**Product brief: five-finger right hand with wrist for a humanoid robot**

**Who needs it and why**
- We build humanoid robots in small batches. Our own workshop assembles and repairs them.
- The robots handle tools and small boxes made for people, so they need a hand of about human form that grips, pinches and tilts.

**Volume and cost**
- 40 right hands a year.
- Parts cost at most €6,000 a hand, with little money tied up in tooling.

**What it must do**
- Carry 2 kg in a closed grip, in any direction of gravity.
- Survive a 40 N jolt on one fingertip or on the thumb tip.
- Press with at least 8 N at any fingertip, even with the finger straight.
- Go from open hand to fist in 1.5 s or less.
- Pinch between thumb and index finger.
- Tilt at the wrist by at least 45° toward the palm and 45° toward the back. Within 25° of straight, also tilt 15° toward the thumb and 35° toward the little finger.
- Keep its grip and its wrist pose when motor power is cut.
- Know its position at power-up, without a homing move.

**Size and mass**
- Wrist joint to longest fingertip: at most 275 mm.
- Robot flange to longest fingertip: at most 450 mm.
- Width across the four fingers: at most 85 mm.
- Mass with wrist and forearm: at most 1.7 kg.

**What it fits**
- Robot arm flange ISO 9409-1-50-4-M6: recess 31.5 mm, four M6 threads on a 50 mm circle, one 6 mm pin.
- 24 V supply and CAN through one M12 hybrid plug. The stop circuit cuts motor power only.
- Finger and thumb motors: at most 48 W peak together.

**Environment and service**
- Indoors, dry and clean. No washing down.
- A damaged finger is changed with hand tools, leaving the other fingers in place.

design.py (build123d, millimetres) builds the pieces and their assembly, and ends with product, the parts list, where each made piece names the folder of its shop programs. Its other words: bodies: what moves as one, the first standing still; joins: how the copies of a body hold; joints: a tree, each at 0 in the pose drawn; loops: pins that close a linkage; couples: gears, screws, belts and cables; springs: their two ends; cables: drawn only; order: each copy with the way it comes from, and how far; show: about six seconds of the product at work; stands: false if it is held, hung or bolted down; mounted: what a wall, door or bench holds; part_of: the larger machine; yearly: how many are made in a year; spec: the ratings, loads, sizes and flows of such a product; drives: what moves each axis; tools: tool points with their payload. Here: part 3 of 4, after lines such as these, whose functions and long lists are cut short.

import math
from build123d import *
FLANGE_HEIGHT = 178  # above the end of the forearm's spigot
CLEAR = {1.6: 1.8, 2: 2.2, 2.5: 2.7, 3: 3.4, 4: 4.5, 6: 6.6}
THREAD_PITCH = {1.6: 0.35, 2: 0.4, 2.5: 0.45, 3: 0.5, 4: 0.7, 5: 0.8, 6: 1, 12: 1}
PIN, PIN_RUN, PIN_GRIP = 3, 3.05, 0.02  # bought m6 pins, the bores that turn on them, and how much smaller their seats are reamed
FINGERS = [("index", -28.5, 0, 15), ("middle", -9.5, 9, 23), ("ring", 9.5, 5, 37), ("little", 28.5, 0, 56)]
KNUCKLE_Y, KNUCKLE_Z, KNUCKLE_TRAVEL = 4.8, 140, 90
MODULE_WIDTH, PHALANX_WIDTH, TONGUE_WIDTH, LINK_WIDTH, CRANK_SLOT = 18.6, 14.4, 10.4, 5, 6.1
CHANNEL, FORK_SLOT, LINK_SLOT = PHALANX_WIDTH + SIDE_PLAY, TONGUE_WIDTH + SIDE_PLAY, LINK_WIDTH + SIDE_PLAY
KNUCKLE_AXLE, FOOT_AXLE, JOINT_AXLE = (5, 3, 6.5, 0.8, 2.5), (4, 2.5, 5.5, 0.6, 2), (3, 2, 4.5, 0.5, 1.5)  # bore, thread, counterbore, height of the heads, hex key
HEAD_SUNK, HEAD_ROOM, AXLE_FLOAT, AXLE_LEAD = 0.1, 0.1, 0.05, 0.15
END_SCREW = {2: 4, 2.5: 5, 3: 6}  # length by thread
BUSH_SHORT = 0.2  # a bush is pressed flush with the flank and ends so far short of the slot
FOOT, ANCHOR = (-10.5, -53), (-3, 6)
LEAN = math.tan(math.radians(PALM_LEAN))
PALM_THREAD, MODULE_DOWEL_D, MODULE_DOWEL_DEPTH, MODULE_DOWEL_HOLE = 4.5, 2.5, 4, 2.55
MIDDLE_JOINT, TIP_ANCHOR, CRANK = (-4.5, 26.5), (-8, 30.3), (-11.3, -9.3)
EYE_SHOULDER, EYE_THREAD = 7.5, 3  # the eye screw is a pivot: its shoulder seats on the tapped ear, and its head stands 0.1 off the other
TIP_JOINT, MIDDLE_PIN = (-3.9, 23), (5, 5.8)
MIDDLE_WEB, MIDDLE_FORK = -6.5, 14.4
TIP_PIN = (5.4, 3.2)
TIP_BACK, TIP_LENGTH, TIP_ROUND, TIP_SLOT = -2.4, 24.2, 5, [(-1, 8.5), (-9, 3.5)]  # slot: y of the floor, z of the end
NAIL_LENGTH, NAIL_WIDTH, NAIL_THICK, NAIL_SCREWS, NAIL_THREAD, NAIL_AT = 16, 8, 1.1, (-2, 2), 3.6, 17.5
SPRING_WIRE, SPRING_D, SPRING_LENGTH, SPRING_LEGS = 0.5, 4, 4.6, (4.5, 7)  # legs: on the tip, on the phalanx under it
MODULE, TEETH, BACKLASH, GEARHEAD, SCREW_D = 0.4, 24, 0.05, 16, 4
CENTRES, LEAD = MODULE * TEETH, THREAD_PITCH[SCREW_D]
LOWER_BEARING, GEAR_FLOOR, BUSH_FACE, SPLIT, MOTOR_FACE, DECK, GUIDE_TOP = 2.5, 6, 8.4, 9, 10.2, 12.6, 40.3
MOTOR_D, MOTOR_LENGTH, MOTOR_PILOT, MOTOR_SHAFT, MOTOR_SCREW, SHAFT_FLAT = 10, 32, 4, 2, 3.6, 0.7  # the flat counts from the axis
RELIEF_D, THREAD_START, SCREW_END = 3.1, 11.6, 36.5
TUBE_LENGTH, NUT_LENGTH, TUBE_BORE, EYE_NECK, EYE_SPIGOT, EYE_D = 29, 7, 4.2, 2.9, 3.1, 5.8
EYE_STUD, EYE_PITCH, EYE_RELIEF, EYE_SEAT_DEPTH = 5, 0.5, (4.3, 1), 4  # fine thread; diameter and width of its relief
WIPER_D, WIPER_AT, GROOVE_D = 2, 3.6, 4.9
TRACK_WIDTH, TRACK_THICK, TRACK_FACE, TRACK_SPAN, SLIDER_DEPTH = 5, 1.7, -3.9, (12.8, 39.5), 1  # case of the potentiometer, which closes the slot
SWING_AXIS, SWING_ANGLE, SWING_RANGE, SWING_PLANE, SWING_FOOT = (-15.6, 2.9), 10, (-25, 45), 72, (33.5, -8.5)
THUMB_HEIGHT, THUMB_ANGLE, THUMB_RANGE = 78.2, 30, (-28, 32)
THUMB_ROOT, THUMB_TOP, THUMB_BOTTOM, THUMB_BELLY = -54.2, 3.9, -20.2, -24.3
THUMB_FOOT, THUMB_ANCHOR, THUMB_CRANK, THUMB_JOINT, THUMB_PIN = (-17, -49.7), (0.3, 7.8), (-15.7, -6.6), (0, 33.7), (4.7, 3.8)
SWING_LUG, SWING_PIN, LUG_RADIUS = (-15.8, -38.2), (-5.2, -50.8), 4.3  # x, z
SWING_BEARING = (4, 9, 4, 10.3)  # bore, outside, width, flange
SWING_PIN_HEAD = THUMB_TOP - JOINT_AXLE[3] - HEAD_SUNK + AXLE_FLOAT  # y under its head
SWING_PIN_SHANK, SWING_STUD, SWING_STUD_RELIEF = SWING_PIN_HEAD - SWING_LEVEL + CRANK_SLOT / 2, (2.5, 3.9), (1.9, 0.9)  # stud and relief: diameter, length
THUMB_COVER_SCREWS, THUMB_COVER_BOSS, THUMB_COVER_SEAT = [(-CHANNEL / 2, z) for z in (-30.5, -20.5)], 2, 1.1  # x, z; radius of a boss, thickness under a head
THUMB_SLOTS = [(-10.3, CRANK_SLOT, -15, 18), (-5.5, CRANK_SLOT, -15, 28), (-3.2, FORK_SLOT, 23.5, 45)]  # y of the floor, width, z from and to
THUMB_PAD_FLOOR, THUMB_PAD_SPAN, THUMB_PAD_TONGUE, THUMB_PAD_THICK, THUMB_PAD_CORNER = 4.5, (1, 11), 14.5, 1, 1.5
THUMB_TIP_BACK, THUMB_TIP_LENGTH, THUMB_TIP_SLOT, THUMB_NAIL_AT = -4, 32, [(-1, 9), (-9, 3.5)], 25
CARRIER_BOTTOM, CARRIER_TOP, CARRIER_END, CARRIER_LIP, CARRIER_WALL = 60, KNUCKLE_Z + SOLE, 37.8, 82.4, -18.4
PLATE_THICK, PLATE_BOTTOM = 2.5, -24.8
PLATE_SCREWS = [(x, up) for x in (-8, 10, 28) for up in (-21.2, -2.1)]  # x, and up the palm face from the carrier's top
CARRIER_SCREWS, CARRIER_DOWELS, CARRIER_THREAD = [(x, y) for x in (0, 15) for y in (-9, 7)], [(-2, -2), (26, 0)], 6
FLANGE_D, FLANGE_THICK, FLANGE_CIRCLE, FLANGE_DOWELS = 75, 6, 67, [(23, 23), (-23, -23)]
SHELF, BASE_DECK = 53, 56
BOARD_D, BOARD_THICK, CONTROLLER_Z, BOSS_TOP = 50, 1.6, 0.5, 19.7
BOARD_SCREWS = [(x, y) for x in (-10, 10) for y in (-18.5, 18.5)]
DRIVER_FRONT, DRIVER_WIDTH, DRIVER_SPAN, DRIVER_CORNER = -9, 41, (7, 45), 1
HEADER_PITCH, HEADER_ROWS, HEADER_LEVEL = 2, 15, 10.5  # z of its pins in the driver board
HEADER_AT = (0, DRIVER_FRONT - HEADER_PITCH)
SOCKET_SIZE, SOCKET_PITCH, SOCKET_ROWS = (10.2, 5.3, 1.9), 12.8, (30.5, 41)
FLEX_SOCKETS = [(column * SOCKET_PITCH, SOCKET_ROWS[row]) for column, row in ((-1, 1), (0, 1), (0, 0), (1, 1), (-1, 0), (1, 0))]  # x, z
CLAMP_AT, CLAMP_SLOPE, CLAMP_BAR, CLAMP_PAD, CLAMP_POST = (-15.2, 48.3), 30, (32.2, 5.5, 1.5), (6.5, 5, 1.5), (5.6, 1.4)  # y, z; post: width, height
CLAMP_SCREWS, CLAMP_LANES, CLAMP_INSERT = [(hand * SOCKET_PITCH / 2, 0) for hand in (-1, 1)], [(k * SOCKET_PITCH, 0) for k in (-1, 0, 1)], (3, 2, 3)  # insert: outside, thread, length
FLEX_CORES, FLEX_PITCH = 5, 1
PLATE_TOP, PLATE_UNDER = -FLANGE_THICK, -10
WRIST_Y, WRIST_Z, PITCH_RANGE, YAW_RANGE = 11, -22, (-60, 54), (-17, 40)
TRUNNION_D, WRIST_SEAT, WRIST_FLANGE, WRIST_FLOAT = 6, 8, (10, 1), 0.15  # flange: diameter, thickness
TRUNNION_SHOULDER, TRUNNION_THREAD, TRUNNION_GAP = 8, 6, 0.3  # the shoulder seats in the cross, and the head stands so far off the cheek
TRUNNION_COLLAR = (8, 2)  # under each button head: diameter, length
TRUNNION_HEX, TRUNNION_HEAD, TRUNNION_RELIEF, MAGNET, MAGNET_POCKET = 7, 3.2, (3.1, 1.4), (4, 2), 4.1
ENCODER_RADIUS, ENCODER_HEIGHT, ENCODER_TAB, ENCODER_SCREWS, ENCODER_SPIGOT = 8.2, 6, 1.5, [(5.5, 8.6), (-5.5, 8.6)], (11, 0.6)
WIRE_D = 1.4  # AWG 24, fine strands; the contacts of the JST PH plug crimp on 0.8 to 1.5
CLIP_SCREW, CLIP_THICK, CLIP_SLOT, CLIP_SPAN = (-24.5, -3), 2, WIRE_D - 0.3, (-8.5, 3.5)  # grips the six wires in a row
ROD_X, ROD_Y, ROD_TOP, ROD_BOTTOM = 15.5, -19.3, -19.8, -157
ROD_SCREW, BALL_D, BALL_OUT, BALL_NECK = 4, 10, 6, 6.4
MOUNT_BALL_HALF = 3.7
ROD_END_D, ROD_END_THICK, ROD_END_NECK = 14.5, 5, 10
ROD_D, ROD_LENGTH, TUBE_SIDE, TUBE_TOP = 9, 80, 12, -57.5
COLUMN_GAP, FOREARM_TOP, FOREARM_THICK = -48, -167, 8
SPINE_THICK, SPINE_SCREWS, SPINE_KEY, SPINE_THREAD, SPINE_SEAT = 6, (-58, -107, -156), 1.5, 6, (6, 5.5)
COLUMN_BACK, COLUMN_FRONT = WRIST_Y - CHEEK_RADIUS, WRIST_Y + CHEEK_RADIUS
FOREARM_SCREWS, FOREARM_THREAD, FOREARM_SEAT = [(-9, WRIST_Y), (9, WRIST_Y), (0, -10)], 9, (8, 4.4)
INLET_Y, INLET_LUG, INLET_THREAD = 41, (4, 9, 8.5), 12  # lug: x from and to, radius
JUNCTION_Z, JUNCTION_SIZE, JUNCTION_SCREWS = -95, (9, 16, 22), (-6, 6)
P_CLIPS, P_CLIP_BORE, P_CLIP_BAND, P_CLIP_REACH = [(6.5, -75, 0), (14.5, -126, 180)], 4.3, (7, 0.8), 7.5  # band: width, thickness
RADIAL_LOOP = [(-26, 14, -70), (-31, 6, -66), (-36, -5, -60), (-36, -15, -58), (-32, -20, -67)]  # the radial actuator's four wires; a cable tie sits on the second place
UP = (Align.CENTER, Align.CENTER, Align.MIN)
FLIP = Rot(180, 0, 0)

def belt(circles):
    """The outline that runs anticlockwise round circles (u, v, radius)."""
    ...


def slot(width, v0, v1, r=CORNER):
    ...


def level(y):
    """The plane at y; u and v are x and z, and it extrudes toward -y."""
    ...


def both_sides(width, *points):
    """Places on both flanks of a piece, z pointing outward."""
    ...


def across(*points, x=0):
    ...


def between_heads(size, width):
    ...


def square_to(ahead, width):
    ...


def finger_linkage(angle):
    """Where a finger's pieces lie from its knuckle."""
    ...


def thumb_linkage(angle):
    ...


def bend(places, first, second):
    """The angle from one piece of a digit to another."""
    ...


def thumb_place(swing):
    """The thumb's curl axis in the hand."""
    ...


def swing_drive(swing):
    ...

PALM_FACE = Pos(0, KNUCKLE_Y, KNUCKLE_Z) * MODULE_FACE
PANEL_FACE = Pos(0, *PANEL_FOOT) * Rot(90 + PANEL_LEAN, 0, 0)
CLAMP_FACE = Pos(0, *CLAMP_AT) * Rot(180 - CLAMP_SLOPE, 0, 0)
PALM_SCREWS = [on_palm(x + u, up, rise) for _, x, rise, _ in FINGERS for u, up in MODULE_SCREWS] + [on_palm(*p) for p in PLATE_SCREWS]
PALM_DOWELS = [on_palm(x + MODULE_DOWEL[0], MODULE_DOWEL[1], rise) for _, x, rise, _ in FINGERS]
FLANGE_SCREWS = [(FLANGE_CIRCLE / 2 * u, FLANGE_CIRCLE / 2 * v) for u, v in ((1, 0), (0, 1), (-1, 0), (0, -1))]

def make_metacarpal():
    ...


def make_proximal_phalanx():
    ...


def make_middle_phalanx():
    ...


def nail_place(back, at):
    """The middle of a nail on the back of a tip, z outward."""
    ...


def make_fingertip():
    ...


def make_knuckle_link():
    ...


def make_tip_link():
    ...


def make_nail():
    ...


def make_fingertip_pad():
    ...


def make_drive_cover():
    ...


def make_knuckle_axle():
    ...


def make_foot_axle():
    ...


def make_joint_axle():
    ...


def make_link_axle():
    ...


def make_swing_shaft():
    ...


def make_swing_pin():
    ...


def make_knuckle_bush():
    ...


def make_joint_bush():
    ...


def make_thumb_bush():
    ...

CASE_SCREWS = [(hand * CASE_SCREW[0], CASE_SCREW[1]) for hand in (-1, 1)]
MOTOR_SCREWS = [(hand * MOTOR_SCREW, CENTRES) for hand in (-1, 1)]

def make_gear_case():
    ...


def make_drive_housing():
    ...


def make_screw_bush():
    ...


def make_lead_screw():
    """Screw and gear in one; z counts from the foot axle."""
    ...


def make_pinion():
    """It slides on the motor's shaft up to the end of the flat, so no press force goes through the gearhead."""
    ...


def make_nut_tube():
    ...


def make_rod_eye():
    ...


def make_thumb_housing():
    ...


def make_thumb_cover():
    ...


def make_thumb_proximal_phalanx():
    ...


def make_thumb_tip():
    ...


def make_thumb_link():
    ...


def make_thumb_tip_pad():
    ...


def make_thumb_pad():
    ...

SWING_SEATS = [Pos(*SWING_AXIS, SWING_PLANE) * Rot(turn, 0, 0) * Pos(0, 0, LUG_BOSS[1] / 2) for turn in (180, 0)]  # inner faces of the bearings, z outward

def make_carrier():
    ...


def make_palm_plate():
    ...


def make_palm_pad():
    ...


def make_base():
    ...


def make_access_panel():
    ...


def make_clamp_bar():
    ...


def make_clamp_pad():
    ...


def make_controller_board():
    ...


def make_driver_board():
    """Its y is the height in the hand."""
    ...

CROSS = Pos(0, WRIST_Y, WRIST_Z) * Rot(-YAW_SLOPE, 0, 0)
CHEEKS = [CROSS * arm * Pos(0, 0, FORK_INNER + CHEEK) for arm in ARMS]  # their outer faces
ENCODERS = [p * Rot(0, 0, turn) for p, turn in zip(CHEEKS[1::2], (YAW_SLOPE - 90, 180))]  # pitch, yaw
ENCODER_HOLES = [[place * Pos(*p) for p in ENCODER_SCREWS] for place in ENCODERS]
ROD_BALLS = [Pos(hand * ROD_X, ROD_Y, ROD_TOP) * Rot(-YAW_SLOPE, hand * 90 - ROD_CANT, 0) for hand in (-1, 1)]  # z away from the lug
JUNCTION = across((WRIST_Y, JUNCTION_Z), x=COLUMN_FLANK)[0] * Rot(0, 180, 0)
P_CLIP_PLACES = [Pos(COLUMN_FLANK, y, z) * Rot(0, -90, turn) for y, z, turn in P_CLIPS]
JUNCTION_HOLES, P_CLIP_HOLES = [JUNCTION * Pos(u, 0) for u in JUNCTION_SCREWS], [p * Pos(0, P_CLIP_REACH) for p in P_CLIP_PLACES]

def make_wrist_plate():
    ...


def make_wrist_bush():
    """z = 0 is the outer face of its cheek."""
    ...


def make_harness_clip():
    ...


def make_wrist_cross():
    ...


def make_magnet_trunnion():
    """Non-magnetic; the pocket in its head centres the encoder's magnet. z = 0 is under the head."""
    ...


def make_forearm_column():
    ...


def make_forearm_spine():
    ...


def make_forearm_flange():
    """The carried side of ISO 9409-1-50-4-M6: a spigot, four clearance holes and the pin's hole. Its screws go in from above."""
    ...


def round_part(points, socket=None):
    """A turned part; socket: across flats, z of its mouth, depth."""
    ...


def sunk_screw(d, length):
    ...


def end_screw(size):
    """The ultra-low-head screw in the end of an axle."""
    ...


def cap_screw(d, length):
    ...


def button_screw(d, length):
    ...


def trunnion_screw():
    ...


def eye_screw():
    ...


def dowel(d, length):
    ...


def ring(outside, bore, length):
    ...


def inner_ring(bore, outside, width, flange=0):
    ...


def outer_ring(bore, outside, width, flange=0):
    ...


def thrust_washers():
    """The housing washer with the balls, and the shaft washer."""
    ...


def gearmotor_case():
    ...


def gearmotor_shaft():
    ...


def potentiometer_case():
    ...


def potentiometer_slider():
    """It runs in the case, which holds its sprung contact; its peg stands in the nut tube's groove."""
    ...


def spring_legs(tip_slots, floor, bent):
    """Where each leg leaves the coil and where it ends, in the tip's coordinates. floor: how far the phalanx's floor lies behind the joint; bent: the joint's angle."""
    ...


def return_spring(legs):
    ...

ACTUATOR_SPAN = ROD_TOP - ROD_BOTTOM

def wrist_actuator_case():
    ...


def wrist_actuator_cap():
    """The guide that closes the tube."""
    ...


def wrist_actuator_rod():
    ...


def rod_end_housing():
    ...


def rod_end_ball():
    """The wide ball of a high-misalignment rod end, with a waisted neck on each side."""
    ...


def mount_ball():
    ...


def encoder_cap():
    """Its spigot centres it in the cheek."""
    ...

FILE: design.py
def board_header():
    with BuildPart() as part:
        Box(HEADER_PITCH * HEADER_ROWS, HEADER_PITCH * 2, HEADER_LEVEL + HEADER_PITCH - CONTROLLER_Z - BOARD_THICK, align=UP)
    return part.part

def flex_socket():
    """Its mouth looks along y, and its flip lock lies on top."""
    width, depth, height = SOCKET_SIZE
    with BuildPart() as part:
        Box(*SOCKET_SIZE, align=UP)
        with Locations((0, depth / 2, height / 2)):
            Box((FLEX_CORES + 1) * FLEX_PITCH, 1, 1.1, mode=Mode.SUBTRACT)
        with Locations((0, 0, height)):
            Box(width, 0.3, 0.4, mode=Mode.SUBTRACT)
    return part.part


def junction_block():
    thick, width, tall = JUNCTION_SIZE
    with BuildPart() as part:
        extrude(slot(tall, -width / 2, width / 2, 1), amount=thick)
        with Locations([(u, 0) for u in JUNCTION_SCREWS]):
            Hole(CLEAR[3] / 2)
    return part.part


def p_clip():
    """Its loop lies along x, on z = 0."""
    width, band = P_CLIP_BAND
    with BuildPart() as part:
        extrude(belt([(0, P_CLIP_REACH, width / 2), (-width / 2, 0, 0), (width / 2, 0, 0)]), amount=2 * band)
        with Locations(across((0, P_CLIP_BORE / 2 + band))):
            Cylinder(P_CLIP_BORE / 2 + band, width)
            Hole(P_CLIP_BORE / 2)
        with Locations((0, P_CLIP_REACH)):
            Hole(CLEAR[3] / 2)
    return part.part


def cable_tie():
    with BuildPart() as part:
        with BuildSketch():
            SlotOverall(4 * WIRE_D + 2, WIRE_D + 2)
            with Locations((2 * WIRE_D + 2.5, 0)):
                RectangleRounded(4, 4, 0.6)
            SlotOverall(4 * WIRE_D, WIRE_D, mode=Mode.SUBTRACT)
        extrude(amount=2.5 / 2, both=True)
    return part.part


def inlet_socket():
    """M12 panel socket; z = 0 is its shoulder."""
    return round_part([(0, -8), (6, -8), (6, 0), (8, 0), (8, 3), (6, 3), (6, 13), (5, 13), (5, 5), (0, 5)])


# ---------------------------------------------------------------- where everything stands

HAND = Pos(0, 0, FLANGE_HEIGHT)
KNUCKLES = [HAND * Pos(x, KNUCKLE_Y - rise * LEAN, KNUCKLE_Z + rise) for _, x, rise, _ in FINGERS]
DIGITS = [{name: knuckle * place for name, place in finger_linkage(angle)[0].items()} for knuckle, (*_, angle) in zip(KNUCKLES, FINGERS)]
THUMB = {name: HAND * thumb_place(0) * place for name, place in thumb_linkage(THUMB_ANGLE)[0].items()}
DRIVES = [(digit["drive"], finger_linkage(angle)[1]) for digit, (*_, angle) in zip(DIGITS, FINGERS)]
DRIVES += [(THUMB["drive"], thumb_linkage(THUMB_ANGLE)[1]), (HAND * swing_drive(0)[0], swing_drive(0)[1])]
CASES = [case for case, _ in DRIVES]
EYES = [case * Pos(0, 0, length) for case, length in DRIVES]
TUBES = [eye * Pos(0, 0, -EYE_NECK - TUBE_LENGTH) for eye in EYES]
MOTORS = [case * Pos(0, CENTRES, MOTOR_FACE) for case in CASES]
NAILS = [digit["tip"] * nail_place(TIP_BACK, NAIL_AT) for digit in DIGITS] + [THUMB["tip"] * nail_place(THUMB_TIP_BACK, THUMB_NAIL_AT)]
CRANKS = [(digit["proximal"], CRANK) for digit in DIGITS] + [(THUMB["proximal"], THUMB_CRANK)]
SWING_BEARINGS = [HAND * p for p in SWING_SEATS]
# Axles by kind: place across the fork, z toward the head
AXLES = {"Knuckle": [d["frame"] * Rot(0, -90, 0) for d in DIGITS],
         "Foot": [d["frame"] * Pos(0, *p) * Rot(0, -90, 0) for d in DIGITS for p in (FOOT, ANCHOR)] + [THUMB["frame"] * across(THUMB_FOOT)[0], HAND * Pos(*SWING_FOOT, SWING_PLANE)],
         "Joint": [d[on] * Pos(0, *p) * Rot(0, -90, 0) for d in DIGITS for on, p in (("proximal", MIDDLE_JOINT), ("proximal", TIP_ANCHOR), ("middle", TIP_JOINT))],
         "Link": [d[on] * Pos(0, *p) * Rot(0, -90, 0) for d in DIGITS for on, p in (("middle", MIDDLE_PIN), ("tip", TIP_PIN))]}
FORKS = {"Knuckle": (KNUCKLE_AXLE, MODULE_WIDTH), "Foot": (FOOT_AXLE, MODULE_WIDTH), "Joint": (JOINT_AXLE, PHALANX_WIDTH), "Link": (JOINT_AXLE, TONGUE_WIDTH)}
HEADS = {kind: [p * Pos(0, 0, between_heads(*FORKS[kind]) / 2) for p in places] for kind, places in AXLES.items()}
ENDS = {kind: [p * FLIP * Pos(0, 0, between_heads(*FORKS[kind]) / 2 + AXLE_FLOAT) for p in places] for kind, places in AXLES.items()}
TIPS = [digit["tip"] for digit in (*DIGITS, THUMB)]
SPRINGS = [spring_legs(TIP_SLOT, TIP_JOINT[0] - MIDDLE_WEB, bend(digit, "middle", "tip")) for digit in DIGITS] + [spring_legs(THUMB_TIP_SLOT, THUMB_JOINT[0] - THUMB_SLOTS[2][0], bend(THUMB, "proximal", "tip"))]
DRIVER = HAND * level(DRIVER_FRONT + BOARD_THICK).location
PALM = HAND * PALM_FACE
CLAMP = HAND * CLAMP_FACE * Pos(0, 0, CLAMP_POST[1])
WRIST = HAND * CROSS
TRUNNIONS = [HAND * p * Pos(0, 0, TRUNNION_GAP) for p in CHEEKS]
ACTUATORS = [HAND * Pos(hand * ROD_X, ROD_Y, ROD_BOTTOM) for hand in (-1, 1)]
MOUNT_BALLS, BALLS = [actuator * Rot(0, hand * 90, 0) for actuator, hand in zip(ACTUATORS, (-1, 1))], [HAND * p for p in ROD_BALLS]
TIE = HAND * Plane(RADIAL_LOOP[1], x_dir=square_to(Vector(RADIAL_LOOP[2]) - RADIAL_LOOP[0], (-1, 0, 0)), z_dir=Vector(RADIAL_LOOP[2]) - RADIAL_LOOP[0]).location
INLET = HAND * across((INLET_Y, ROD_BOTTOM), x=INLET_LUG[1])[0]


def centred(place, point, length):
    """The place of a pin of this length across a digit."""
    return place * across(point, x=-length / 2)[0]


def bushes(place, slot_width):
    return [place * p for p in both_sides(slot_width + 2 * BUSH_SHORT, (0, 0))]


if __name__ == "__main__":
    metacarpal, proximal, middle, fingertip = make_metacarpal(), make_proximal_phalanx(), make_middle_phalanx(), make_fingertip()
    knuckle_link, tip_link, nail, fingertip_pad, cover = make_knuckle_link(), make_tip_link(), make_nail(), make_fingertip_pad(), make_drive_cover()
    knuckle_axle, foot_axle, joint_axle, link_axle = make_knuckle_axle(), make_foot_axle(), make_joint_axle(), make_link_axle()
    knuckle_bush, joint_bush, thumb_bush, screw_bush = make_knuckle_bush(), make_joint_bush(), make_thumb_bush(), make_screw_bush()
    gear_case, housing, lead_screw, pinion, nut_tube, rod_eye = make_gear_case(), make_drive_housing(), make_lead_screw(), make_pinion(), make_nut_tube(), make_rod_eye()
    motor, motor_shaft, track, wiper, crank_screw = gearmotor_case(), gearmotor_shaft(), potentiometer_case(), potentiometer_slider(), eye_screw()
    swing_rings, wrist_bush, collar = (outer_ring(*SWING_BEARING), inner_ring(*SWING_BEARING)), make_wrist_bush(), ring(TRUNNION_COLLAR[0], TRUNNION_D + 0.1, TRUNNION_COLLAR[1])
    sunk_small, palm_screw, knuckle_screw, foot_screw, joint_screw = sunk_screw(1.6, 4), sunk_screw(2.5, 6), end_screw(KNUCKLE_AXLE), end_screw(FOOT_AXLE), end_screw(JOINT_AXLE)
    case_screw, board_screw, carrier_screw, spine_screw, forearm_screw = cap_screw(2, 8), cap_screw(2.5, 6), cap_screw(3, 8), cap_screw(3, 14), cap_screw(4, 10)
    flange_screw, rod_screw, mount_screw, trunnion = button_screw(3, 10), button_screw(ROD_SCREW, 18), button_screw(3, 14), trunnion_screw()
    cable_clip, clip_screw = p_clip(), button_screw(3, 6)
    thrust_bearing, short_ball, washer = thrust_washers(), mount_ball(), ring(7, 3.2, 0.5)
    module_dowel, locating_dowel, thumb_pin = dowel(MODULE_DOWEL_D, 6), dowel(PIN, 8), dowel(PIN, 18)
    insert, socket, clamp_insert, clamp_pad = ring(3.5, 2.5, -4), flex_socket(), ring(*CLAMP_INSERT[:2], -CLAMP_INSERT[2]), make_clamp_pad()
    magnet_trunnion, magnet, encoder, encoder_screw = make_magnet_trunnion(), ring(MAGNET[0], 0, MAGNET[1]), encoder_cap(), cap_screw(2, 5)
    actuator_case, actuator_cap, actuator_rod, rod_end, ball = wrist_actuator_case(), wrist_actuator_cap(), wrist_actuator_rod(), rod_end_housing(), rod_end_ball()
    assembly = Compound(children=[
        HAND * make_forearm_flange(),  # Forearm flange-1
        HAND * make_forearm_column(),  # Forearm column-1
        HAND * make_forearm_spine(),  # Forearm spine-1
        *[HAND * Pos(0, COLUMN_FRONT - SPINE_SEAT[1], z) * Rot(-90, 0, 0) * spine_screw for z in SPINE_SCREWS],  # Spine screw
        *[HAND * Pos(*p, FOREARM_TOP - FOREARM_THICK + FOREARM_SEAT[1]) * FLIP * forearm_screw for p in FOREARM_SCREWS],  # Forearm screw
        INLET * inlet_socket(),  # Inlet socket-1
        HAND * JUNCTION * junction_block(),  # Harness junction-1
        *[HAND * p * Pos(0, 0, JUNCTION_SIZE[0]) * mount_screw for p in JUNCTION_HOLES],  # Junction screw
        *[HAND * p * cable_clip for p in P_CLIP_PLACES],  # Cable clip
        TIE * cable_tie(),  # Cable tie-1
        WRIST * make_wrist_cross(),  # Wrist cross-1
        HAND * make_wrist_plate(),  # Wrist plate-1
        HAND * Pos(0, 0, PLATE_UNDER - CLIP_THICK) * make_harness_clip(),  # Harness clip-1
        HAND * Pos(*CLIP_SCREW, PLATE_UNDER - CLIP_THICK) * FLIP * clip_screw,  # Clip screw-1
        *[HAND * p * Pos(0, 0, 2 * P_CLIP_BAND[1]) * clip_screw for p in P_CLIP_HOLES],  # Clip screw
        *[HAND * p * wrist_bush for p in CHEEKS],  # Wrist bush
        *[p * collar for p in TRUNNIONS[::2]],  # Trunnion collar
        *[p * Pos(0, 0, TRUNNION_COLLAR[1]) * trunnion for p in TRUNNIONS[::2]],  # Trunnion screw
        *[p * magnet_trunnion for p in TRUNNIONS[1::2]],  # Magnet trunnion
        *[p * Pos(0, 0, TRUNNION_HEAD - MAGNET[1]) * magnet for p in TRUNNIONS[1::2]],  # Encoder magnet
        *[HAND * p * encoder for p in ENCODERS],  # Wrist encoder
        *[HAND * p * Pos(0, 0, ENCODER_TAB) * encoder_screw for holes in ENCODER_HOLES for p in holes],  # Encoder screw
        *[p * Rot(0, 0, turn) * actuator_case for p, turn in zip(ACTUATORS, (180, 0))],  # Wrist actuator case
        *[p * Pos(0, 0, TUBE_TOP - ROD_BOTTOM) * actuator_cap for p in ACTUATORS],  # Wrist actuator cap
        *[p * Pos(0, 0, ACTUATOR_SPAN - ROD_END_NECK) * actuator_rod for p in ACTUATORS],  # Wrist actuator rod
        *[p * FLIP * rod_end for p in ACTUATORS],  # Mount end housing
        *[p * short_ball for p in MOUNT_BALLS],  # Mount end ball
        *[p * Pos(0, 0, MOUNT_BALL_HALF) * mount_screw for p in MOUNT_BALLS],  # Mount end screw
        *[p * Pos(0, 0, ACTUATOR_SPAN) * rod_end for p in ACTUATORS],  # Rod end housing
        *[p * ball for p in BALLS],  # Rod end ball
        *[p * Pos(0, 0, BALL_OUT) * rod_screw for p in BALLS],  # Rod end screw
        HAND * make_base(),  # Base-1
        HAND * PANEL_FACE * make_access_panel(),  # Access panel-1
        *[HAND * Pos(*p) * flange_screw for p in FLANGE_SCREWS],  # Flange screw
        *[HAND * Pos(*p, z) * locating_dowel for points, z in ((FLANGE_DOWELS, PLATE_UNDER), (CARRIER_DOWELS, CARRIER_BOTTOM - 4)) for p in points],  # Locating dowel
        HAND * Pos(0, 0, CONTROLLER_Z) * make_controller_board(),  # Controller board-1
        DRIVER * make_driver_board(),  # Driver board-1
        HAND * Pos(*HEADER_AT, CONTROLLER_Z + BOARD_THICK) * board_header(),  # Board header-1
        *[DRIVER * Pos(*p, BOARD_THICK) * socket for p in FLEX_SOCKETS],  # Flex socket
        *[HAND * Pos(*p, CONTROLLER_Z + BOARD_THICK) * FLIP * insert for p in BOARD_SCREWS],  # Board insert
        *[HAND * Pos(*p, CONTROLLER_Z) * FLIP * board_screw for p in BOARD_SCREWS],  # Board screw
        CLAMP * make_clamp_bar(),  # Clamp bar-1
        *[CLAMP * Pos(*p) * FLIP * clamp_pad for p in CLAMP_LANES],  # Clamp pad
        *[CLAMP * Pos(*p) * clamp_insert for p in CLAMP_SCREWS],  # Clamp insert
        *[CLAMP * Pos(*p, CLAMP_BAR[2]) * joint_screw for p in CLAMP_SCREWS],  # Clamp screw
        HAND * make_carrier(),  # Carrier-1
        *[HAND * Pos(*p, BASE_DECK) * FLIP * washer for p in CARRIER_SCREWS],  # Carrier washer
        *[HAND * Pos(*p, BASE_DECK - 0.5) * FLIP * carrier_screw for p in CARRIER_SCREWS],  # Carrier screw
        PALM * make_palm_plate(),  # Palm plate-1
        PALM * Pos(0, 0, PLATE_THICK) * make_palm_pad(),  # Palm pad-1
        *[PALM * p * Pos(0, 0, PLATE_THICK) * palm_screw for p in PALM_SCREWS],  # Palm screw
        *[PALM * p * Pos(0, 0, -3.7) * module_dowel for p in PALM_DOWELS],  # Module dowel
        *[d["frame"] * metacarpal for d in DIGITS],  # Metacarpal
        *[d["proximal"] * proximal for d in DIGITS],  # Proximal phalanx
        *[d["middle"] * middle for d in DIGITS],  # Middle phalanx
        *[d["tip"] * fingertip for d in DIGITS],  # Fingertip
        *[d["link"] * knuckle_link for d in DIGITS],  # Knuckle link
        *[d["tip_link"] * tip_link for d in DIGITS],  # Tip link
        *[d["tip"] * fingertip_pad for d in DIGITS],  # Fingertip pad
        *[d["drive"] * cover for d in DIGITS],  # Drive cover
        *[p * nail for p in NAILS],  # Nail
        *[p * Pos(0, v, NAIL_THICK) * sunk_small for p in NAILS for v in NAIL_SCREWS],  # Nail screw
        *[p * knuckle_axle for p in HEADS["Knuckle"]],  # Knuckle axle
        *[p * knuckle_screw for p in ENDS["Knuckle"]],  # Knuckle screw
        *[p * foot_axle for p in HEADS["Foot"]],  # Foot axle
        *[p * foot_screw for p in ENDS["Foot"]],  # Foot screw
        *[p * joint_axle for p in HEADS["Joint"]],  # Joint axle
        *[p * joint_screw for p in ENDS["Joint"]],  # Joint screw
        *[p * link_axle for p in HEADS["Link"]],  # Link axle
        *[p * joint_screw for p in ENDS["Link"]],  # Link screw
        TIPS[0] * return_spring(SPRINGS[0]),  # Index return spring-1
        TIPS[1] * return_spring(SPRINGS[1]),  # Middle return spring-1
        TIPS[2] * return_spring(SPRINGS[2]),  # Ring return spring-1
        TIPS[3] * return_spring(SPRINGS[3]),  # Little return spring-1
        TIPS[4] * return_spring(SPRINGS[4]),  # Thumb return spring-1
        *[p * knuckle_bush for d in DIGITS for p in bushes(d["proximal"], CRANK_SLOT)],  # Knuckle bush
        *[p * joint_bush for d in DIGITS for p in bushes(d["middle"], LINK_SLOT)],  # Joint bush
        *[place * both_sides(2 * EYE_SHOULDER - CRANK_SLOT, point)[0] * crank_screw for place, point in CRANKS],  # Eye screw
        *[case * gear_case for case in CASES],  # Gear case
        *[case * housing for case in CASES],  # Drive housing
        *[case * Pos(*p, DECK) * case_screw for case in CASES for p in CASE_SCREWS],  # Case screw
        *[p * motor for p in MOTORS],  # Gearmotor
        *[p * Rot(0, 0, 180 / TEETH) * motor_shaft for p in MOTORS],  # Gearmotor shaft
        *[case * Pos(*p, SPLIT) * FLIP * sunk_small for case in CASES for p in MOTOR_SCREWS],  # Motor screw
        *[case * Pos(0, CENTRES, GEAR_FLOOR) * Rot(0, 0, 180 / TEETH) * pinion for case in CASES],  # Pinion
        *[case * lead_screw for case in CASES],  # Lead screw
        *[case * screw_bush for case in CASES],  # Screw bush
        *[case * Pos(0, 0, LOWER_BEARING) * thrust_bearing[0] for case in CASES],  # Thrust bearing housing ring
        *[case * Pos(0, 0, LOWER_BEARING) * thrust_bearing[1] for case in CASES],  # Thrust bearing shaft ring
        *[p * nut_tube for p in TUBES],  # Nut tube
        *[p * rod_eye for p in EYES],  # Rod eye
        *[case * track for case in CASES],  # Potentiometer
        *[p * Pos(0, TRACK_FACE, WIPER_AT) * Rot(-90, 0, 0) * wiper for p in TUBES],  # Potentiometer slider
        THUMB["frame"] * make_thumb_housing(),  # Thumb housing-1
        THUMB["frame"] * make_thumb_cover(),  # Thumb cover-1
        *[THUMB["frame"] * level(THUMB_BOTTOM - THUMB_COVER_SEAT).location * Pos(*p) * sunk_small for p in THUMB_COVER_SCREWS],  # Thumb cover screw
        THUMB["proximal"] * make_thumb_proximal_phalanx(),  # Thumb proximal phalanx-1
        THUMB["tip"] * make_thumb_tip(),  # Thumb tip-1
        THUMB["link"] * make_thumb_link(),  # Thumb link-1
        THUMB["tip"] * make_thumb_tip_pad(),  # Thumb tip pad-1
        THUMB["proximal"] * level(THUMB_PAD_FLOOR + THUMB_PAD_THICK).location * make_thumb_pad(),  # Thumb pad-1
        *[p * thumb_bush for p in bushes(THUMB["proximal"], CRANK_SLOT)],  # Thumb bush
        *[centred(THUMB["frame"], p, 18) * thumb_pin for p in ((0, 0), THUMB_ANCHOR)],  # Thumb pin
        centred(THUMB["proximal"], THUMB_JOINT, 14) * dowel(PIN, 14),  # Thumb joint pin-1
        centred(THUMB["tip"], THUMB_PIN, 10) * dowel(PIN, 10),  # Thumb link pin-1
        THUMB["frame"] * level(SWING_PIN_HEAD).location * Pos(*SWING_PIN) * FLIP * make_swing_pin(),  # Swing pin-1
        SWING_BEARINGS[1] * Pos(0, 0, SWING_BEARING[2]) * make_swing_shaft(),  # Swing shaft-1
        SWING_BEARINGS[0] * Pos(0, 0, SWING_BEARING[2]) * foot_screw,  # Swing screw-1
        *[p * swing_rings[0] for p in SWING_BEARINGS],  # Swing bearing outer ring
        *[p * swing_rings[1] for p in SWING_BEARINGS],  # Swing bearing inner ring
    ])


# ---------------------------------------------------------------- the product

def copies(name, count, index=0, skip=0):
    """The index-th run of count copies of a piece."""
    return [f"{name}-{skip + index * count + k + 1}" for k in range(count)]


def one(name, index=0):
    return f"{name}-{index + 1}"


def point(place, *p):
    return [round(v, 4) for v in (place * Pos(*p or (0, 0, 0))).position]


def way(place, *v):
    return [round(c, 6) for c in (place * Pos(*v)).position - place.position]


def put(names, place=None, direction=None, travel=30):
    step = {"put": [names] if isinstance(names, str) else list(names)}
    return step | {"from": way(place, *direction), "travel": travel} if place else step


def from_both_sides(names, place, travel=12):
    return [put(names[k::2], place, (hand, 0, 0), travel) for k, hand in enumerate((-1, 1))]


def axle_steps(kind, k):
    return [put(one(f"{kind} axle", k), HEADS[kind][k], Z, 25), put(one(f"{kind} screw", k), ENDS[kind][k], Z, 12)]


def pivots(kind, *indices):
    return [one(f"{kind} {part}", k) for k in indices for part in ("axle", "screw")]


def group(name, steps, place=None, direction=None, travel=30):
    return [{"group": name, "steps": steps}, put("@" + name, place, direction, travel)]


def hinge(name, on, moves, place, at=(0, 0, 0), axis=(-1, 0, 0), span=None):
    return {"name": name, "type": "hinge", "on": on, "moves": moves, "at": point(place, *at), "axis": way(place, *axis)} | ({"range": list(span)} if span else {})


def loop(first, second, place, at=(0, 0, 0), axis=(1, 0, 0)):
    return {"between": [first, second], "at": point(place, *at), "axis": way(place, *axis)}


def travel_of(angles, now):
    """The range of a coupled joint about its place as drawn, from the values that it takes."""
    return [round(min(angles) - now - 0.5, 1), round(max(angles) - now + 0.5, 1)]


def thread(d, start, end, male=False, pitch=None):
    return {"male": male, "d": d, "pitch": pitch or THREAD_PITCH[d], "from": list(start), "to": list(end)}


def made(name, material, finish, **more):
    return {name: {"folder": name.lower().replace(" ", "_"), "material": material, "finish": finish, **more}}


def bought(names, what, **more):
    return {name: {"bought": what, **more} for name in ([names] if isinstance(names, str) else names)}


def bearing(name, what, grams, fixed="outer", turning="inner"):
    return bought(f"{name} {fixed} ring", what, finish="steel", material="bearing steel 100Cr6", grams=0.7 * grams) | bought(f"{name} {turning} ring", what, finish="steel", material="bearing steel 100Cr6", grams=0.3 * grams)


def rings(name, index):
    return [one(f"{name} outer ring", index), one(f"{name} inner ring", index)]


X, Y, Z = (1, 0, 0), (0, 1, 0), (0, 0, 1)
NX, NY, NZ = (-1, 0, 0), (0, -1, 0), (0, 0, -1)
ALUMINIUM, STRONG_ALUMINIUM, STAINLESS = "aluminium 6061-T6", "aluminium 7075-T6", "stainless steel 303"
AXLE_STEEL = "stainless steel 420"  # bar that is bought quenched and tempered, yield 600 MPa
BRONZE, BRASS, NITRILE = "phosphor bronze", "brass C360", "rubber NBR"
BRIGHT, BLACK, GREY, WHITE, RUBBER = "aluminium", "#1b1b1e anodised", "#85858b plastic", "#e9e5e0 plastic", "#4c4c52 rubber"
AMBER = "#c96e1e plastic"
GEARMOTOR = f"coreless DC motor {MOTOR_D} mm with {GEARHEAD}:1 gearhead, flatted shaft and side leads, 24 V, 27000 rpm, 1.2 mNm rated at 0.14 A, 4.5 mNm peak at 0.53 A"
POTENTIOMETER = "closed slide potentiometer 10 kOhm, 22 mm travel, sprung contact behind a dust strip, with 5-way flex lead"
ACTUATOR = "linear actuator 24 V, 22 mm brushless motor, ball screw, power-off brake, 55 mm stroke, 50 mm/s, 300 N rated at 1.1 A, 360 N peak at 1.4 A, with potentiometer and CAN driver"
RETURN_SPRING = f"torsion spring, music wire {SPRING_WIRE}, {SPRING_D - SPRING_WIRE:g} inside, 7.8 turns, 0.11 N mm a degree, legs 250 degrees apart when free"
ROD_END, MOUNT_END = "high-misalignment ball rod end with waisted necks, 33 degrees each way, 4 mm bore, ball 12 wide, M5 shank", "ball rod end, 3 mm bore, M5 shank"
SPRING_NAMES = [f"{name.capitalize()} return spring" for name in (*(name for name, *_ in FINGERS), "thumb")]
DRIVE_NAMES = [name for name, *_ in FINGERS] + ["thumb curl", "thumb swing"]

pieces = {}
for name in ("Metacarpal", "Fingertip", "Thumb housing", "Thumb proximal phalanx", "Thumb tip", "Carrier", "Wrist cross"):
    pieces |= made(name, ALUMINIUM, BRIGHT)
for name in ("Gear case", "Drive housing", "Wrist plate", "Forearm column", "Forearm spine", "Forearm flange", "Clamp bar"):
    pieces |= made(name, ALUMINIUM, BLACK)
for name in ("Proximal phalanx", "Middle phalanx", "Palm plate", "Knuckle link", "Tip link", "Thumb link"):
    pieces |= made(name, STRONG_ALUMINIUM, BRIGHT)
for name in ("Knuckle axle", "Foot axle", "Joint axle", "Link axle", "Swing shaft"):
    pieces |= made(name, AXLE_STEEL, "stainless steel")
for name in ("Knuckle bush", "Joint bush", "Thumb bush", "Screw bush", "Wrist bush"):
    pieces |= made(name, BRONZE, "bronze")
for name in ("Drive cover", "Thumb cover", "Nail"):
    pieces |= made(name, "PA12", GREY)
for name in ("Base", "Access panel"):
    pieces |= made(name, "PA12", WHITE)
for name in ("Fingertip pad", "Thumb tip pad", "Thumb pad", "Palm pad", "Clamp pad"):
    pieces |= made(name, NITRILE, RUBBER)
for name in ("Controller board", "Driver board"):
    pieces |= made(name, "FR4", "green plastic")
pieces |= made("Pinion", BRASS, "brass") | made("Harness clip", "PA12", "black plastic")
pieces |= made("Magnet trunnion", STAINLESS, "stainless steel", threads=[thread(4, (0, 0, -TRUNNION_SHOULDER - TRUNNION_RELIEF[1]), (0, 0, -TRUNNION_SHOULDER - TRUNNION_THREAD), True)])
pieces |= made("Swing pin", AXLE_STEEL, "stainless steel", threads=[thread(SWING_STUD[0], (0, 0, -SWING_PIN_SHANK - SWING_STUD_RELIEF[1]), (0, 0, -SWING_PIN_SHANK - SWING_STUD[1]), True)])
pieces |= made("Rod eye", STRONG_ALUMINIUM, BLACK, threads=[thread(EYE_STUD, (0, 0, -EYE_NECK - EYE_RELIEF[1]), (0, 0, -EYE_NECK - EYE_SPIGOT), True, EYE_PITCH)])
pieces |= made("Lead screw", STAINLESS, "stainless steel", threads=[thread(SCREW_D, (0, 0, THREAD_START), (0, 0, SCREW_END), True)])
pieces |= made("Nut tube", BRONZE, "#1b1b1e black oxide", threads=[thread(SCREW_D, (0, 0, 0), (0, 0, NUT_LENGTH)), thread(EYE_STUD, (0, 0, TUBE_LENGTH), (0, 0, TUBE_LENGTH - EYE_SEAT_DEPTH), pitch=EYE_PITCH)])
# Every screw that goes into metal takes medium thread lock, the rod eyes a strong one; pivots, gears and lead screws are greased.
# The rod end screws are class 10.9 and are tightened to 2.8 N m: a ball stays seated up to 650 N in its rod.
for names, what, finish in (("Palm screw", "ISO10642 M2.5x6", "stainless steel"), ("Encoder screw", "ISO4762 M2x5", "stainless steel"),
                            ("Case screw", "ISO4762 M2x8", "blackened steel"), ("Board screw", "ISO4762 M2.5x6", "blackened steel"), ("Carrier screw", "ISO4762 M3x8", "blackened steel"),
                            ("Spine screw", "ISO4762 M3x14", "blackened steel"), ("Forearm screw", "ISO4762 M4x10", "blackened steel"),
                            ("Flange screw", "ISO7380 M3x10", "blackened steel"), ("Rod end screw", "ISO7380 M4x18", "blackened steel"), ("Board insert", "INSERT M2.5x4", "brass"),
                            (("Mount end screw", "Junction screw"), "ISO7380 M3x14", "blackened steel"), ("Clip screw", "ISO7380 M3x6", "blackened steel"), ("Carrier washer", "ISO7089 M3", "stainless steel"),
                            ("Module dowel", "ISO2338 2.5x6", "steel"), ("Locating dowel", "ISO2338 3x8", "steel"), ("Clamp insert", "INSERT M2x3", "brass")):
    pieces |= bought(names, what, finish=finish)

for names, d, grams in ((("Joint screw", "Link screw", "Clamp screw"), JOINT_AXLE[1], 0.12), (("Foot screw", "Swing screw"), FOOT_AXLE[1], 0.24), ("Knuckle screw", KNUCKLE_AXLE[1], 0.43)):
    pieces |= bought(names, f"ultra-low-head socket screw M{d} x {END_SCREW[d]}", finish="stainless steel", material="stainless steel 304", grams=grams, threads=[thread(d, (0, 0, 0), (0, 0, -END_SCREW[d]), True)])
pieces |= bought(SPRING_NAMES, RETURN_SPRING, finish="steel", material="spring steel", grams=0.16, flexible=True)
for name, d, length in (("Thumb pin", PIN, 18), ("Thumb joint pin", PIN, 14), ("Thumb link pin", PIN, 10)):
    pieces |= bought(name, f"hardened dowel pin ISO 8734, {d} m6 x {length}", finish="steel", material="bearing steel 100Cr6", grams=round(0.0061 * d * d * length, 2))
pieces |= bought(("Nail screw", "Motor screw", "Thumb cover screw"), "countersunk socket screw M1.6 x 4", finish="stainless steel", material="stainless steel 304", grams=0.07, threads=[thread(1.6, (0, 0, -0.8), (0, 0, -4), True)])
pieces |= bought("Eye screw", "low-head shoulder screw 3 x 7.5, M2.5, thread lock", finish="blackened steel", material="alloy steel 42CrMo4", grams=0.8,
                 threads=[thread(2.5, (0, 0, -EYE_SHOULDER), (0, 0, -EYE_SHOULDER - EYE_THREAD), True)])
pieces |= bought("Trunnion screw", "button-head shoulder screw 6 x 10, M4, thread lock", finish="blackened steel", material="alloy steel 42CrMo4", grams=3.3,
                 threads=[thread(4, *((0, 0, -TRUNNION_SHOULDER - TRUNNION_COLLAR[1] - z) for z in (0, TRUNNION_THREAD)), True)])
pieces |= bought("Trunnion collar", "spacer ring 6 x 8 x 2", finish="stainless steel", material="stainless steel 304", grams=0.33)
pieces |= bought("Cable clip", "nylon P-clip for cables of 4.3 to 4.8, M3", finish="black plastic", material="PA6", grams=0.2)
pieces |= bought("Cable tie", "nylon cable tie 2.5 x 100, cut short", finish="black plastic", material="PA6", grams=0.1)
pieces |= bought("Flex socket", "flip-lock FFC socket, 5 ways, 1 mm pitch, 1 A, Molex 200528-0050", finish="white plastic", material="PA6", grams=0.15)
pieces |= bought("Board header", "right-angle board-to-board header 2 x 15, 2 mm pitch, 2 A a pin", finish="black plastic", material="PA6", grams=2.2)
pieces |= bought("Harness junction", "screw-on harness junction with metal sleeves, 24 V 5 A and CAN, keyed latching plugs", finish="black plastic", material="PA6", grams=5)
pieces |= bought("Inlet socket", "M12 hybrid panel socket, Y-coded, 4 power poles 24 V 6 A, 4 signal poles", finish="steel", material="brass C360", grams=12, threads=[thread(INLET_THREAD, (0, 0, 0), (0, 0, -8), True)])
pieces |= bought("Wrist encoder", "magnetic absolute encoder cap 16 mm with screw tab, 14 bit, 24 V, CAN", finish="black plastic", material="PA6", grams=2)
pieces |= bought("Encoder magnet", f"diametrically magnetised NdFeB N35 disc {MAGNET[0]} x {MAGNET[1]} for on-axis encoders, nickel plated", finish="steel", material="NdFeB", grams=0.19)
pieces |= bearing("Swing bearing", "flanged ball bearing F684ZZ 4 x 9 x 4", 1.1)
pieces |= bearing("Thrust bearing", "thrust ball bearing F3-8M 3 x 8 x 3.5", 0.8, "housing", "shaft")
pieces |= bought("Gearmotor", GEARMOTOR, finish="steel", material="stainless steel 304", grams=12.5, threads=[thread(1.6, (x, 0, 0), (x, 0, 3.6)) for x, _ in MOTOR_SCREWS])
pieces |= bought("Gearmotor shaft", GEARMOTOR, finish="steel", material="stainless steel 420", grams=0.3)
pieces |= bought("Potentiometer", POTENTIOMETER, finish="black plastic", material="PA6", grams=0.6) | bought("Potentiometer slider", POTENTIOMETER, finish="white plastic", material="acetal (POM)", grams=0.02)
pieces |= bought("Wrist actuator case", ACTUATOR, finish=BRIGHT, material=ALUMINIUM, grams=175, threads=[thread(5, (0, 0, ROD_END_NECK), (0, 0, ROD_END_NECK + 9))])
pieces |= bought("Wrist actuator cap", ACTUATOR, finish="black plastic", material="acetal (POM)", grams=0.3)
pieces |= bought("Wrist actuator rod", ACTUATOR, finish=BRIGHT, material=ALUMINIUM, grams=13, threads=[thread(5, (0, 0, 0), (0, 0, -10))])
for name, what, grams in (("Rod end", ROD_END, 3.7), ("Mount end", MOUNT_END, 3.3)):
    pieces |= bought(f"{name} housing", what, finish="zinc steel", material="steel C45", grams=5.5, threads=[thread(5, (0, 0, -ROD_END_NECK), (0, 0, -ROD_END_NECK - 8), True)])
    pieces |= bought(f"{name} ball", what, finish="chrome", material="bearing steel 100Cr6", grams=grams)

bodies = {"forearm": ["Forearm flange-1", "Forearm column-1", "Forearm spine-1"],
          "cross": ["Wrist cross-1", *copies("Trunnion collar", 2), *copies("Trunnion screw", 2), *copies("Magnet trunnion", 2), *copies("Encoder magnet", 2)],
          "hand": ["Wrist plate-1", "Base-1", "Access panel-1", "Controller board-1", "Driver board-1", "Board header-1", "Carrier-1", "Palm plate-1", "Palm pad-1", "Wrist encoder-2", "Harness clip-1", "Clip screw-1",
                   *copies("Wrist bush", 2, 1), *copies("Encoder screw", 2, 1), *copies("Swing bearing outer ring", 2), *copies("Palm screw", len(PALM_SCREWS)), *copies("Flex socket", 6),
                   *pivots("Knuckle", *range(4)), *pivots("Foot", *range(8), 9), "Clamp bar-1", *copies("Clamp pad", 3), *copies("Clamp insert", 2), *copies("Clamp screw", 2),
                   *(name for piece in ("Flange screw", "Locating dowel", "Board insert", "Board screw", "Carrier screw", "Carrier washer", "Module dowel", "Metacarpal") for name in copies(piece, 4))]}
# The two strokes bound the wrist: it has all its yaw from -40 to 30 degrees of pitch, and 5 each way at the ends. The two ranges are listed as if each were free
joints = [hinge("wrist pitch", "forearm", "cross", WRIST, span=PITCH_RANGE), hinge("wrist yaw", "cross", "hand", WRIST, axis=Y, span=YAW_RANGE)]
loops, couples = [], []
joins = [["Palm pad-1", "Palm plate-1", "glue"], ["Access panel-1", "Base-1", "snap"], *([name, "Clamp bar-1", "glue"] for name in copies("Clamp pad", 3)),
         ["Board header-1", "Controller board-1", "solder"], ["Board header-1", "Driver board-1", "solder"], *([name, "Driver board-1", "solder"] for name in copies("Flex socket", 6)),
         *([name, "Base-1", "press"] for name in copies("Board insert", 4) + copies("Clamp insert", 2)),  # knurled and set with heat
         *([one("Encoder magnet", k), one("Magnet trunnion", k), "glue"] for k in range(2)),
         *([one("Locating dowel", k), host, "press"] for k, host in enumerate(["Wrist plate-1"] * 2 + ["Carrier-1"] * 2)),
         *([one("Wrist bush", k), host, "press"] for k, host in enumerate(["Forearm column-1"] * 2 + ["Wrist plate-1"] * 2))]

# Wrist: equal strokes of the two actuators pitch the hand, opposite strokes yaw it.
for k, name in enumerate(("radial", "ulnar")):
    bodies[f"{name} actuator"] = [one("Wrist actuator case", k), one("Wrist actuator cap", k), one("Mount end housing", k)]
    bodies[f"{name} rod"] = [one("Wrist actuator rod", k), one("Rod end housing", k)]
    bodies["hand"] += [one("Rod end ball", k), one("Rod end screw", k)]
    joints += [{"name": f"{name} mount", "type": "ball", "on": "forearm", "moves": f"{name} actuator", "at": point(ACTUATORS[k]), "axis": Z, "range": dict.fromkeys(("tilt", "lean", "turn"), [-8, 8])},
               {"name": f"{name} stroke", "type": "slide", "on": f"{name} actuator", "moves": f"{name} rod", "at": point(ACTUATORS[k]), "axis": Z, "range": [-27.5, 25]}]
    loops += [loop("hand", f"{name} rod", ACTUATORS[k], (0, 0, ACTUATOR_SPAN)) | {"type": "ball"}]

# Fingers: the drive turns the crank, and two crossed links curl the other joints with it.
for k, (digit, (name, _, _, angle)) in enumerate(zip(DIGITS, FINGERS)):
    proximal_, middle_, tip_, link_, tip_link_ = (f"{name} {part}" for part in ("proximal", "middle", "tip", "knuckle link", "tip link"))
    bodies[proximal_] = [one("Proximal phalanx", k), one("Eye screw", k), *copies("Knuckle bush", 2, k), *pivots("Joint", 3 * k, 3 * k + 1)]
    bodies[middle_] = [one("Middle phalanx", k), *copies("Joint bush", 2, k), *pivots("Joint", 3 * k + 2), *pivots("Link", 2 * k)]
    bodies[tip_] = [one("Fingertip", k), one("Fingertip pad", k), one("Nail", k), *copies("Nail screw", 2, k), *pivots("Link", 2 * k + 1)]
    bodies[link_], bodies[tip_link_] = [one("Knuckle link", k)], [one("Tip link", k)]
    poses = [finger_linkage(a)[0] for a in range(0, KNUCKLE_TRAVEL + 1, 10)]
    span = lambda first, second: travel_of([bend(p, first, second) for p in poses], bend(digit, first, second))
    joints += [hinge(f"{name} knuckle", "hand", proximal_, digit["proximal"], span=(-angle, KNUCKLE_TRAVEL - angle)),
               hinge(f"{name} middle joint", proximal_, middle_, digit["middle"], span=span("proximal", "middle")),
               hinge(f"{name} tip joint", middle_, tip_, digit["tip"], span=span("middle", "tip")),
               hinge(f"{name} knuckle link pivot", "hand", link_, digit["link"], span=span("frame", "link")),
               hinge(f"{name} tip link pivot", proximal_, tip_link_, digit["tip_link"], span=span("proximal", "tip_link"))]
    loops += [loop(middle_, link_, digit["middle"], (0, *MIDDLE_PIN)), loop(tip_, tip_link_, digit["tip"], (0, *TIP_PIN))]
    joins += [[one("Fingertip pad", k), one("Fingertip", k), "glue"], [one("Drive cover", k), one("Drive housing", k), "snap"], [one("Module dowel", k), one("Metacarpal", k), "press"],
              *([name, one("Proximal phalanx", k), "press"] for name in copies("Knuckle bush", 2, k)), *([name, one("Middle phalanx", k), "press"] for name in copies("Joint bush", 2, k))]

# Thumb
bodies["thumb housing"] = ["Thumb housing-1", "Thumb cover-1", "Swing pin-1", "Swing shaft-1", "Swing screw-1", *pivots("Foot", 8), *copies("Thumb cover screw", 2), *copies("Thumb pin", 2), *copies("Swing bearing inner ring", 2)]
bodies["thumb proximal"] = ["Thumb proximal phalanx-1", "Thumb pad-1", "Thumb joint pin-1", "Eye screw-5", *copies("Thumb bush", 2)]
bodies["thumb tip"] = ["Thumb tip-1", "Thumb tip pad-1", "Thumb link pin-1", "Nail-5", *copies("Nail screw", 2, 4)]
bodies["thumb link"] = ["Thumb link-1"]
thumb_poses = [thumb_linkage(THUMB_ANGLE + a)[0] for a in range(THUMB_RANGE[0], THUMB_RANGE[1] + 1, 10)]
thumb_span = lambda first, second: travel_of([bend(p, first, second) for p in thumb_poses], bend(THUMB, first, second))
joints += [hinge("thumb swing", "hand", "thumb housing", HAND, (*SWING_AXIS, SWING_PLANE), Z, SWING_RANGE),
           hinge("thumb curl", "thumb housing", "thumb proximal", THUMB["proximal"], span=THUMB_RANGE),
           hinge("thumb tip joint", "thumb proximal", "thumb tip", THUMB["tip"], span=thumb_span("proximal", "tip")),
           hinge("thumb link pivot", "thumb housing", "thumb link", THUMB["link"], span=thumb_span("frame", "link"))]
loops += [loop("thumb tip", "thumb link", THUMB["tip"], (0, *THUMB_PIN))]
joins += [["Thumb pad-1", "Thumb proximal phalanx-1", "glue"], ["Thumb tip pad-1", "Thumb tip-1", "glue"],
          ["Thumb joint pin-1", "Thumb proximal phalanx-1", "press"], ["Thumb link pin-1", "Thumb tip-1", "press"],
          *([name, "Thumb housing-1", "press"] for name in copies("Thumb pin", 2)),
          *([name, "Thumb proximal phalanx-1", "press"] for name in copies("Thumb bush", 2)), *([name, "Carrier-1", "glue"] for name in copies("Swing bearing outer ring", 2))]

SPRING_BODIES = [(f"{name} tip", f"{name} middle") for name, *_ in FINGERS] + [("thumb tip", "thumb proximal")]
springs = [{"copy": one(name), **{end: [body, point(tip, *leg[1])] for end, body, leg in zip(("from", "to"), pair, legs)}} for name, pair, tip, legs in zip(SPRING_NAMES, SPRING_BODIES, TIPS, SPRINGS)]

# The six screw drives: gearmotor, spur pair, screw, nut tube, eye.
STROKES = [[finger_linkage(a)[1] for a in (0, KNUCKLE_TRAVEL)]] * 4 + [[thumb_linkage(THUMB_ANGLE + a)[1] for a in THUMB_RANGE], [swing_drive(a)[1] for a in SWING_RANGE]]
HOSTS = [("hand", f"{name} proximal") for name, *_ in FINGERS] + [("thumb housing", "thumb proximal"), ("hand", "thumb housing")]
for k, (name, (case, length), (host, driven)) in enumerate(zip(DRIVE_NAMES, DRIVES, HOSTS)):
    drive_, rod_, screw_, pinion_ = (f"{name} {part}" for part in ("drive", "rod", "screw", "pinion"))
    bodies[drive_] = [*(one(piece, k) for piece in ("Gear case", "Drive housing", "Gearmotor", "Potentiometer")), *([one("Drive cover", k)] if k < len(FINGERS) else []),
                      *copies("Case screw", 2, k), *copies("Motor screw", 2, k), one("Screw bush", k), one("Thrust bearing housing ring", k)]
    bodies[rod_] = [one(piece, k) for piece in ("Nut tube", "Rod eye", "Potentiometer slider")]
    bodies[screw_] = [one(piece, k) for piece in ("Lead screw", "Thrust bearing shaft ring")]
    bodies[pinion_] = [one("Pinion", k), one("Gearmotor shaft", k)]
    joints += [hinge(f"{name} foot", host, drive_, case, span=(-6, 6)),
               {"name": f"{name} stroke", "type": "slide", "on": drive_, "moves": rod_, "at": point(case), "axis": way(case, *Z), "range": travel_of(STROKES[k], length)},
               hinge(f"{name} screw turn", drive_, screw_, case, (0, 0, GEAR_FLOOR), Z), hinge(f"{name} motor turn", drive_, pinion_, case, (0, CENTRES, GEAR_FLOOR), Z)]
    loops += [loop(driven, rod_, EYES[k])]
    couples += [{"follows": f"{name} screw turn", "drive": f"{name} stroke", "ratio": -360 / LEAD, "between": [one("Lead screw", k), one("Nut tube", k)]},
                {"follows": f"{name} motor turn", "drive": f"{name} screw turn", "ratio": -1, "between": [one("Pinion", k), one("Lead screw", k)]}]
    joins += [[one("Pinion", k), one("Gearmotor shaft", k), "glue"], [one("Potentiometer", k), one("Drive housing", k), "glue"], [one("Screw bush", k), one("Drive housing", k), "press"],
              [one("Thrust bearing shaft ring", k), one("Lead screw", k), "press"], [one("Thrust bearing housing ring", k), one("Gear case", k), "glue"]]


def drive_steps(k):
    case, name = CASES[k], DRIVE_NAMES[k]
    return [put(one("Drive housing", k)), put(one("Screw bush", k), case, NZ, 6),
            put([one("Gearmotor", k), one("Gearmotor shaft", k)], case, Z, 40), put(copies("Motor screw", 2, k), case, NZ, 10), put(one("Pinion", k), case, NZ, 8),
            *group(f"{name} screw", [put(one("Lead screw", k)), put([one(f"Thrust bearing {part} ring", k) for part in ("housing", "shaft")], case, NZ, 6)], case, NZ, 40),
            put(one("Gear case", k), case, NZ, 10), put(copies("Case screw", 2, k), case, Z, 42),
            *group(f"{name} rod", [put(one("Nut tube", k)), put(one("Rod eye", k), case, Z, 6)], case, Z, 35),
            put([one("Potentiometer", k), one("Potentiometer slider", k)], case, NY, 8)]


def tip_steps(k, tip, pad_):
    return [put(tip), put(pad_, TIPS[k], (0, 0.6, 0.8), 15), put(one("Nail", k), NAILS[k], Z, 8), put(copies("Nail screw", 2, k), NAILS[k], Z, 8), put(one(SPRING_NAMES[k]), TIPS[k], Y, 15)]


def finger_steps(k):
    d, name = DIGITS[k], FINGERS[k][0]
    frame = d["frame"]
    return [*tip_steps(k, one("Fingertip", k), one("Fingertip pad", k)),
            put(one("Tip link", k), d["tip"], (0, 0.6, -0.8), 20), *axle_steps("Link", 2 * k + 1),
            *group(f"{name} middle", [put(one("Middle phalanx", k)), *from_both_sides(copies("Joint bush", 2, k), frame)], d["middle"], NY, 30), *axle_steps("Joint", 3 * k + 2),
            put(one("Knuckle link", k), d["link"], Y, 25), *axle_steps("Link", 2 * k),
            *group(f"{name} proximal", [put(one("Proximal phalanx", k)), *from_both_sides(copies("Knuckle bush", 2, k), frame)], d["proximal"], NY, 30),
            *axle_steps("Joint", 3 * k), *axle_steps("Joint", 3 * k + 1),
            *group(f"{name} drive", drive_steps(k), d["drive"], NZ, 20), put(one("Eye screw", k), frame, NX, 15),
            *group(f"{name} metacarpal", [put(one("Metacarpal", k)), put(one("Module dowel", k), PALM, Z, 8)], frame, Y, 60),
            *axle_steps("Knuckle", k), *axle_steps("Foot", 2 * k + 1), *axle_steps("Foot", 2 * k), put(one("Drive cover", k), d["drive"], NY, 25)]


thumb_frame = THUMB["frame"]
thumb_steps = [*tip_steps(4, "Thumb tip-1", "Thumb tip pad-1"), put("Thumb link-1", THUMB["link"], NZ, 15), put("Thumb link pin-1", thumb_frame, X, 15),
               *group("thumb proximal", [put("Thumb proximal phalanx-1"), *from_both_sides(copies("Thumb bush", 2), thumb_frame)], THUMB["proximal"], NY, 35),
               put("Thumb joint pin-1", thumb_frame, X, 18), put("Thumb pad-1", THUMB["proximal"], Y, 6),
               *group("thumb curl drive", drive_steps(4), THUMB["drive"], NZ, 20), put("Eye screw-5", thumb_frame, NX, 15),
               put("Thumb housing-1", thumb_frame, Y, 70), put(copies("Thumb pin", 2), thumb_frame, X, 22), *axle_steps("Foot", 8),
               put("Thumb cover-1", thumb_frame, NY, 10), put(copies("Thumb cover screw", 2), thumb_frame, NY, 10)]
module_screws, carrier_plate_screws = copies("Palm screw", len(PALM_SCREWS))[:-len(PLATE_SCREWS)], copies("Palm screw", len(PALM_SCREWS))[-len(PLATE_SCREWS):]
palm_steps = [put("Palm plate-1"), put("Palm pad-1", PALM, Z, 5)]
for k, (name, *_) in enumerate(FINGERS):
    palm_steps += [{"group": f"{name} finger", "steps": finger_steps(k)}, {"put": [f"@{name} finger"], "path": [way(PALM, 0, 0, -5), way(PALM, 0, 130, 0)]},
                   put(module_screws[2 * k:2 * k + 2], PALM, Z, 8)]
hand_steps = [put("Carrier-1"), put(copies("Locating dowel", 2, 1), HAND, NZ, 10),
              *group("thumb swing drive", drive_steps(5), HAND, Y, 40), *axle_steps("Foot", 9),
              *group("thumb", thumb_steps, thumb_frame, X, 30), *(put(rings("Swing bearing", k), place, Z, 15) for k, place in enumerate(SWING_BEARINGS)),
              put("Swing shaft-1", HAND, Z, 35), put("Swing screw-1", HAND, NZ, 10), put("Swing pin-1", HAND, Z, 20),
              *group("palm", palm_steps, PALM, Y, 70), put(carrier_plate_screws, PALM, Z, 8),
              *group("base", [put("Base-1"), put(copies("Board insert", 4), HAND, NZ, 25), put(copies("Clamp insert", 2), CLAMP, Z, 15)], HAND, NZ, 15),
              put(copies("Carrier washer", 4), HAND, NZ, 70), put(copies("Carrier screw", 4), HAND, NZ, 75),
              *group("boards", [put("Controller board-1"), put("Board header-1", HAND, Z, 10), *group("driver", [put("Driver board-1"), put(copies("Flex socket", 6), DRIVER, Z, 5)], HAND, Z, 10)], HAND, NZ, 55),
              put(copies("Board screw", 4), HAND, NZ, 25),
              *group("lead clamp", [put("Clamp bar-1"), put(copies("Clamp pad", 3), CLAMP, NZ, 5)], CLAMP, Z, 15), put(copies("Clamp screw", 2), CLAMP, Z, 15), put("Access panel-1", PANEL_FACE, Z, 15)]


def bush_steps(*indices):
    """Each bush is pressed in from inside its fork, with the cheek on the anvil."""
    return [{"put": [one("Wrist bush", k)], "path": [way(TRUNNIONS[k], 0, 0, -8), [0, 0, 25 if k < 2 else -25]]} for k in indices]


def trunnion_steps(k):
    place, n = TRUNNIONS[k], k // 2
    if k % 2 == 0:
        return [{"group": f"trunnion {n + 1}", "steps": [put(one("Trunnion screw", n)), put(one("Trunnion collar", n), place, NZ, 20)]},
                {"put": [f"@trunnion {n + 1}"], "path": [way(place, 0, 0, 18), [0, 0, -25]]}]
    return [*group(f"magnet trunnion {n + 1}", [put(one("Magnet trunnion", n)), put(one("Encoder magnet", n), place, Z, 5)], place, Z, 40),
            put(one("Wrist encoder", n), place, Z, 25), put(copies("Encoder screw", 2, n), place, Z, 25)]


def actuator_steps(k):
    outward = (2 * k - 1, 0, 0)
    ends = [put([one(f"{end} housing", k), one(f"{end} ball", k)], HAND, direction, 12) for end, direction in (("Mount end", NZ), ("Rod end", Z))]
    return [*group(f"wrist actuator {k + 1}", [put([one(f"Wrist actuator {part}", k) for part in ("case", "cap", "rod")]), *ends], HAND, outward, 40),
            put(one("Mount end screw", k), HAND, outward, 35), put(one("Rod end screw", k), BALLS[k], Z, 35)]
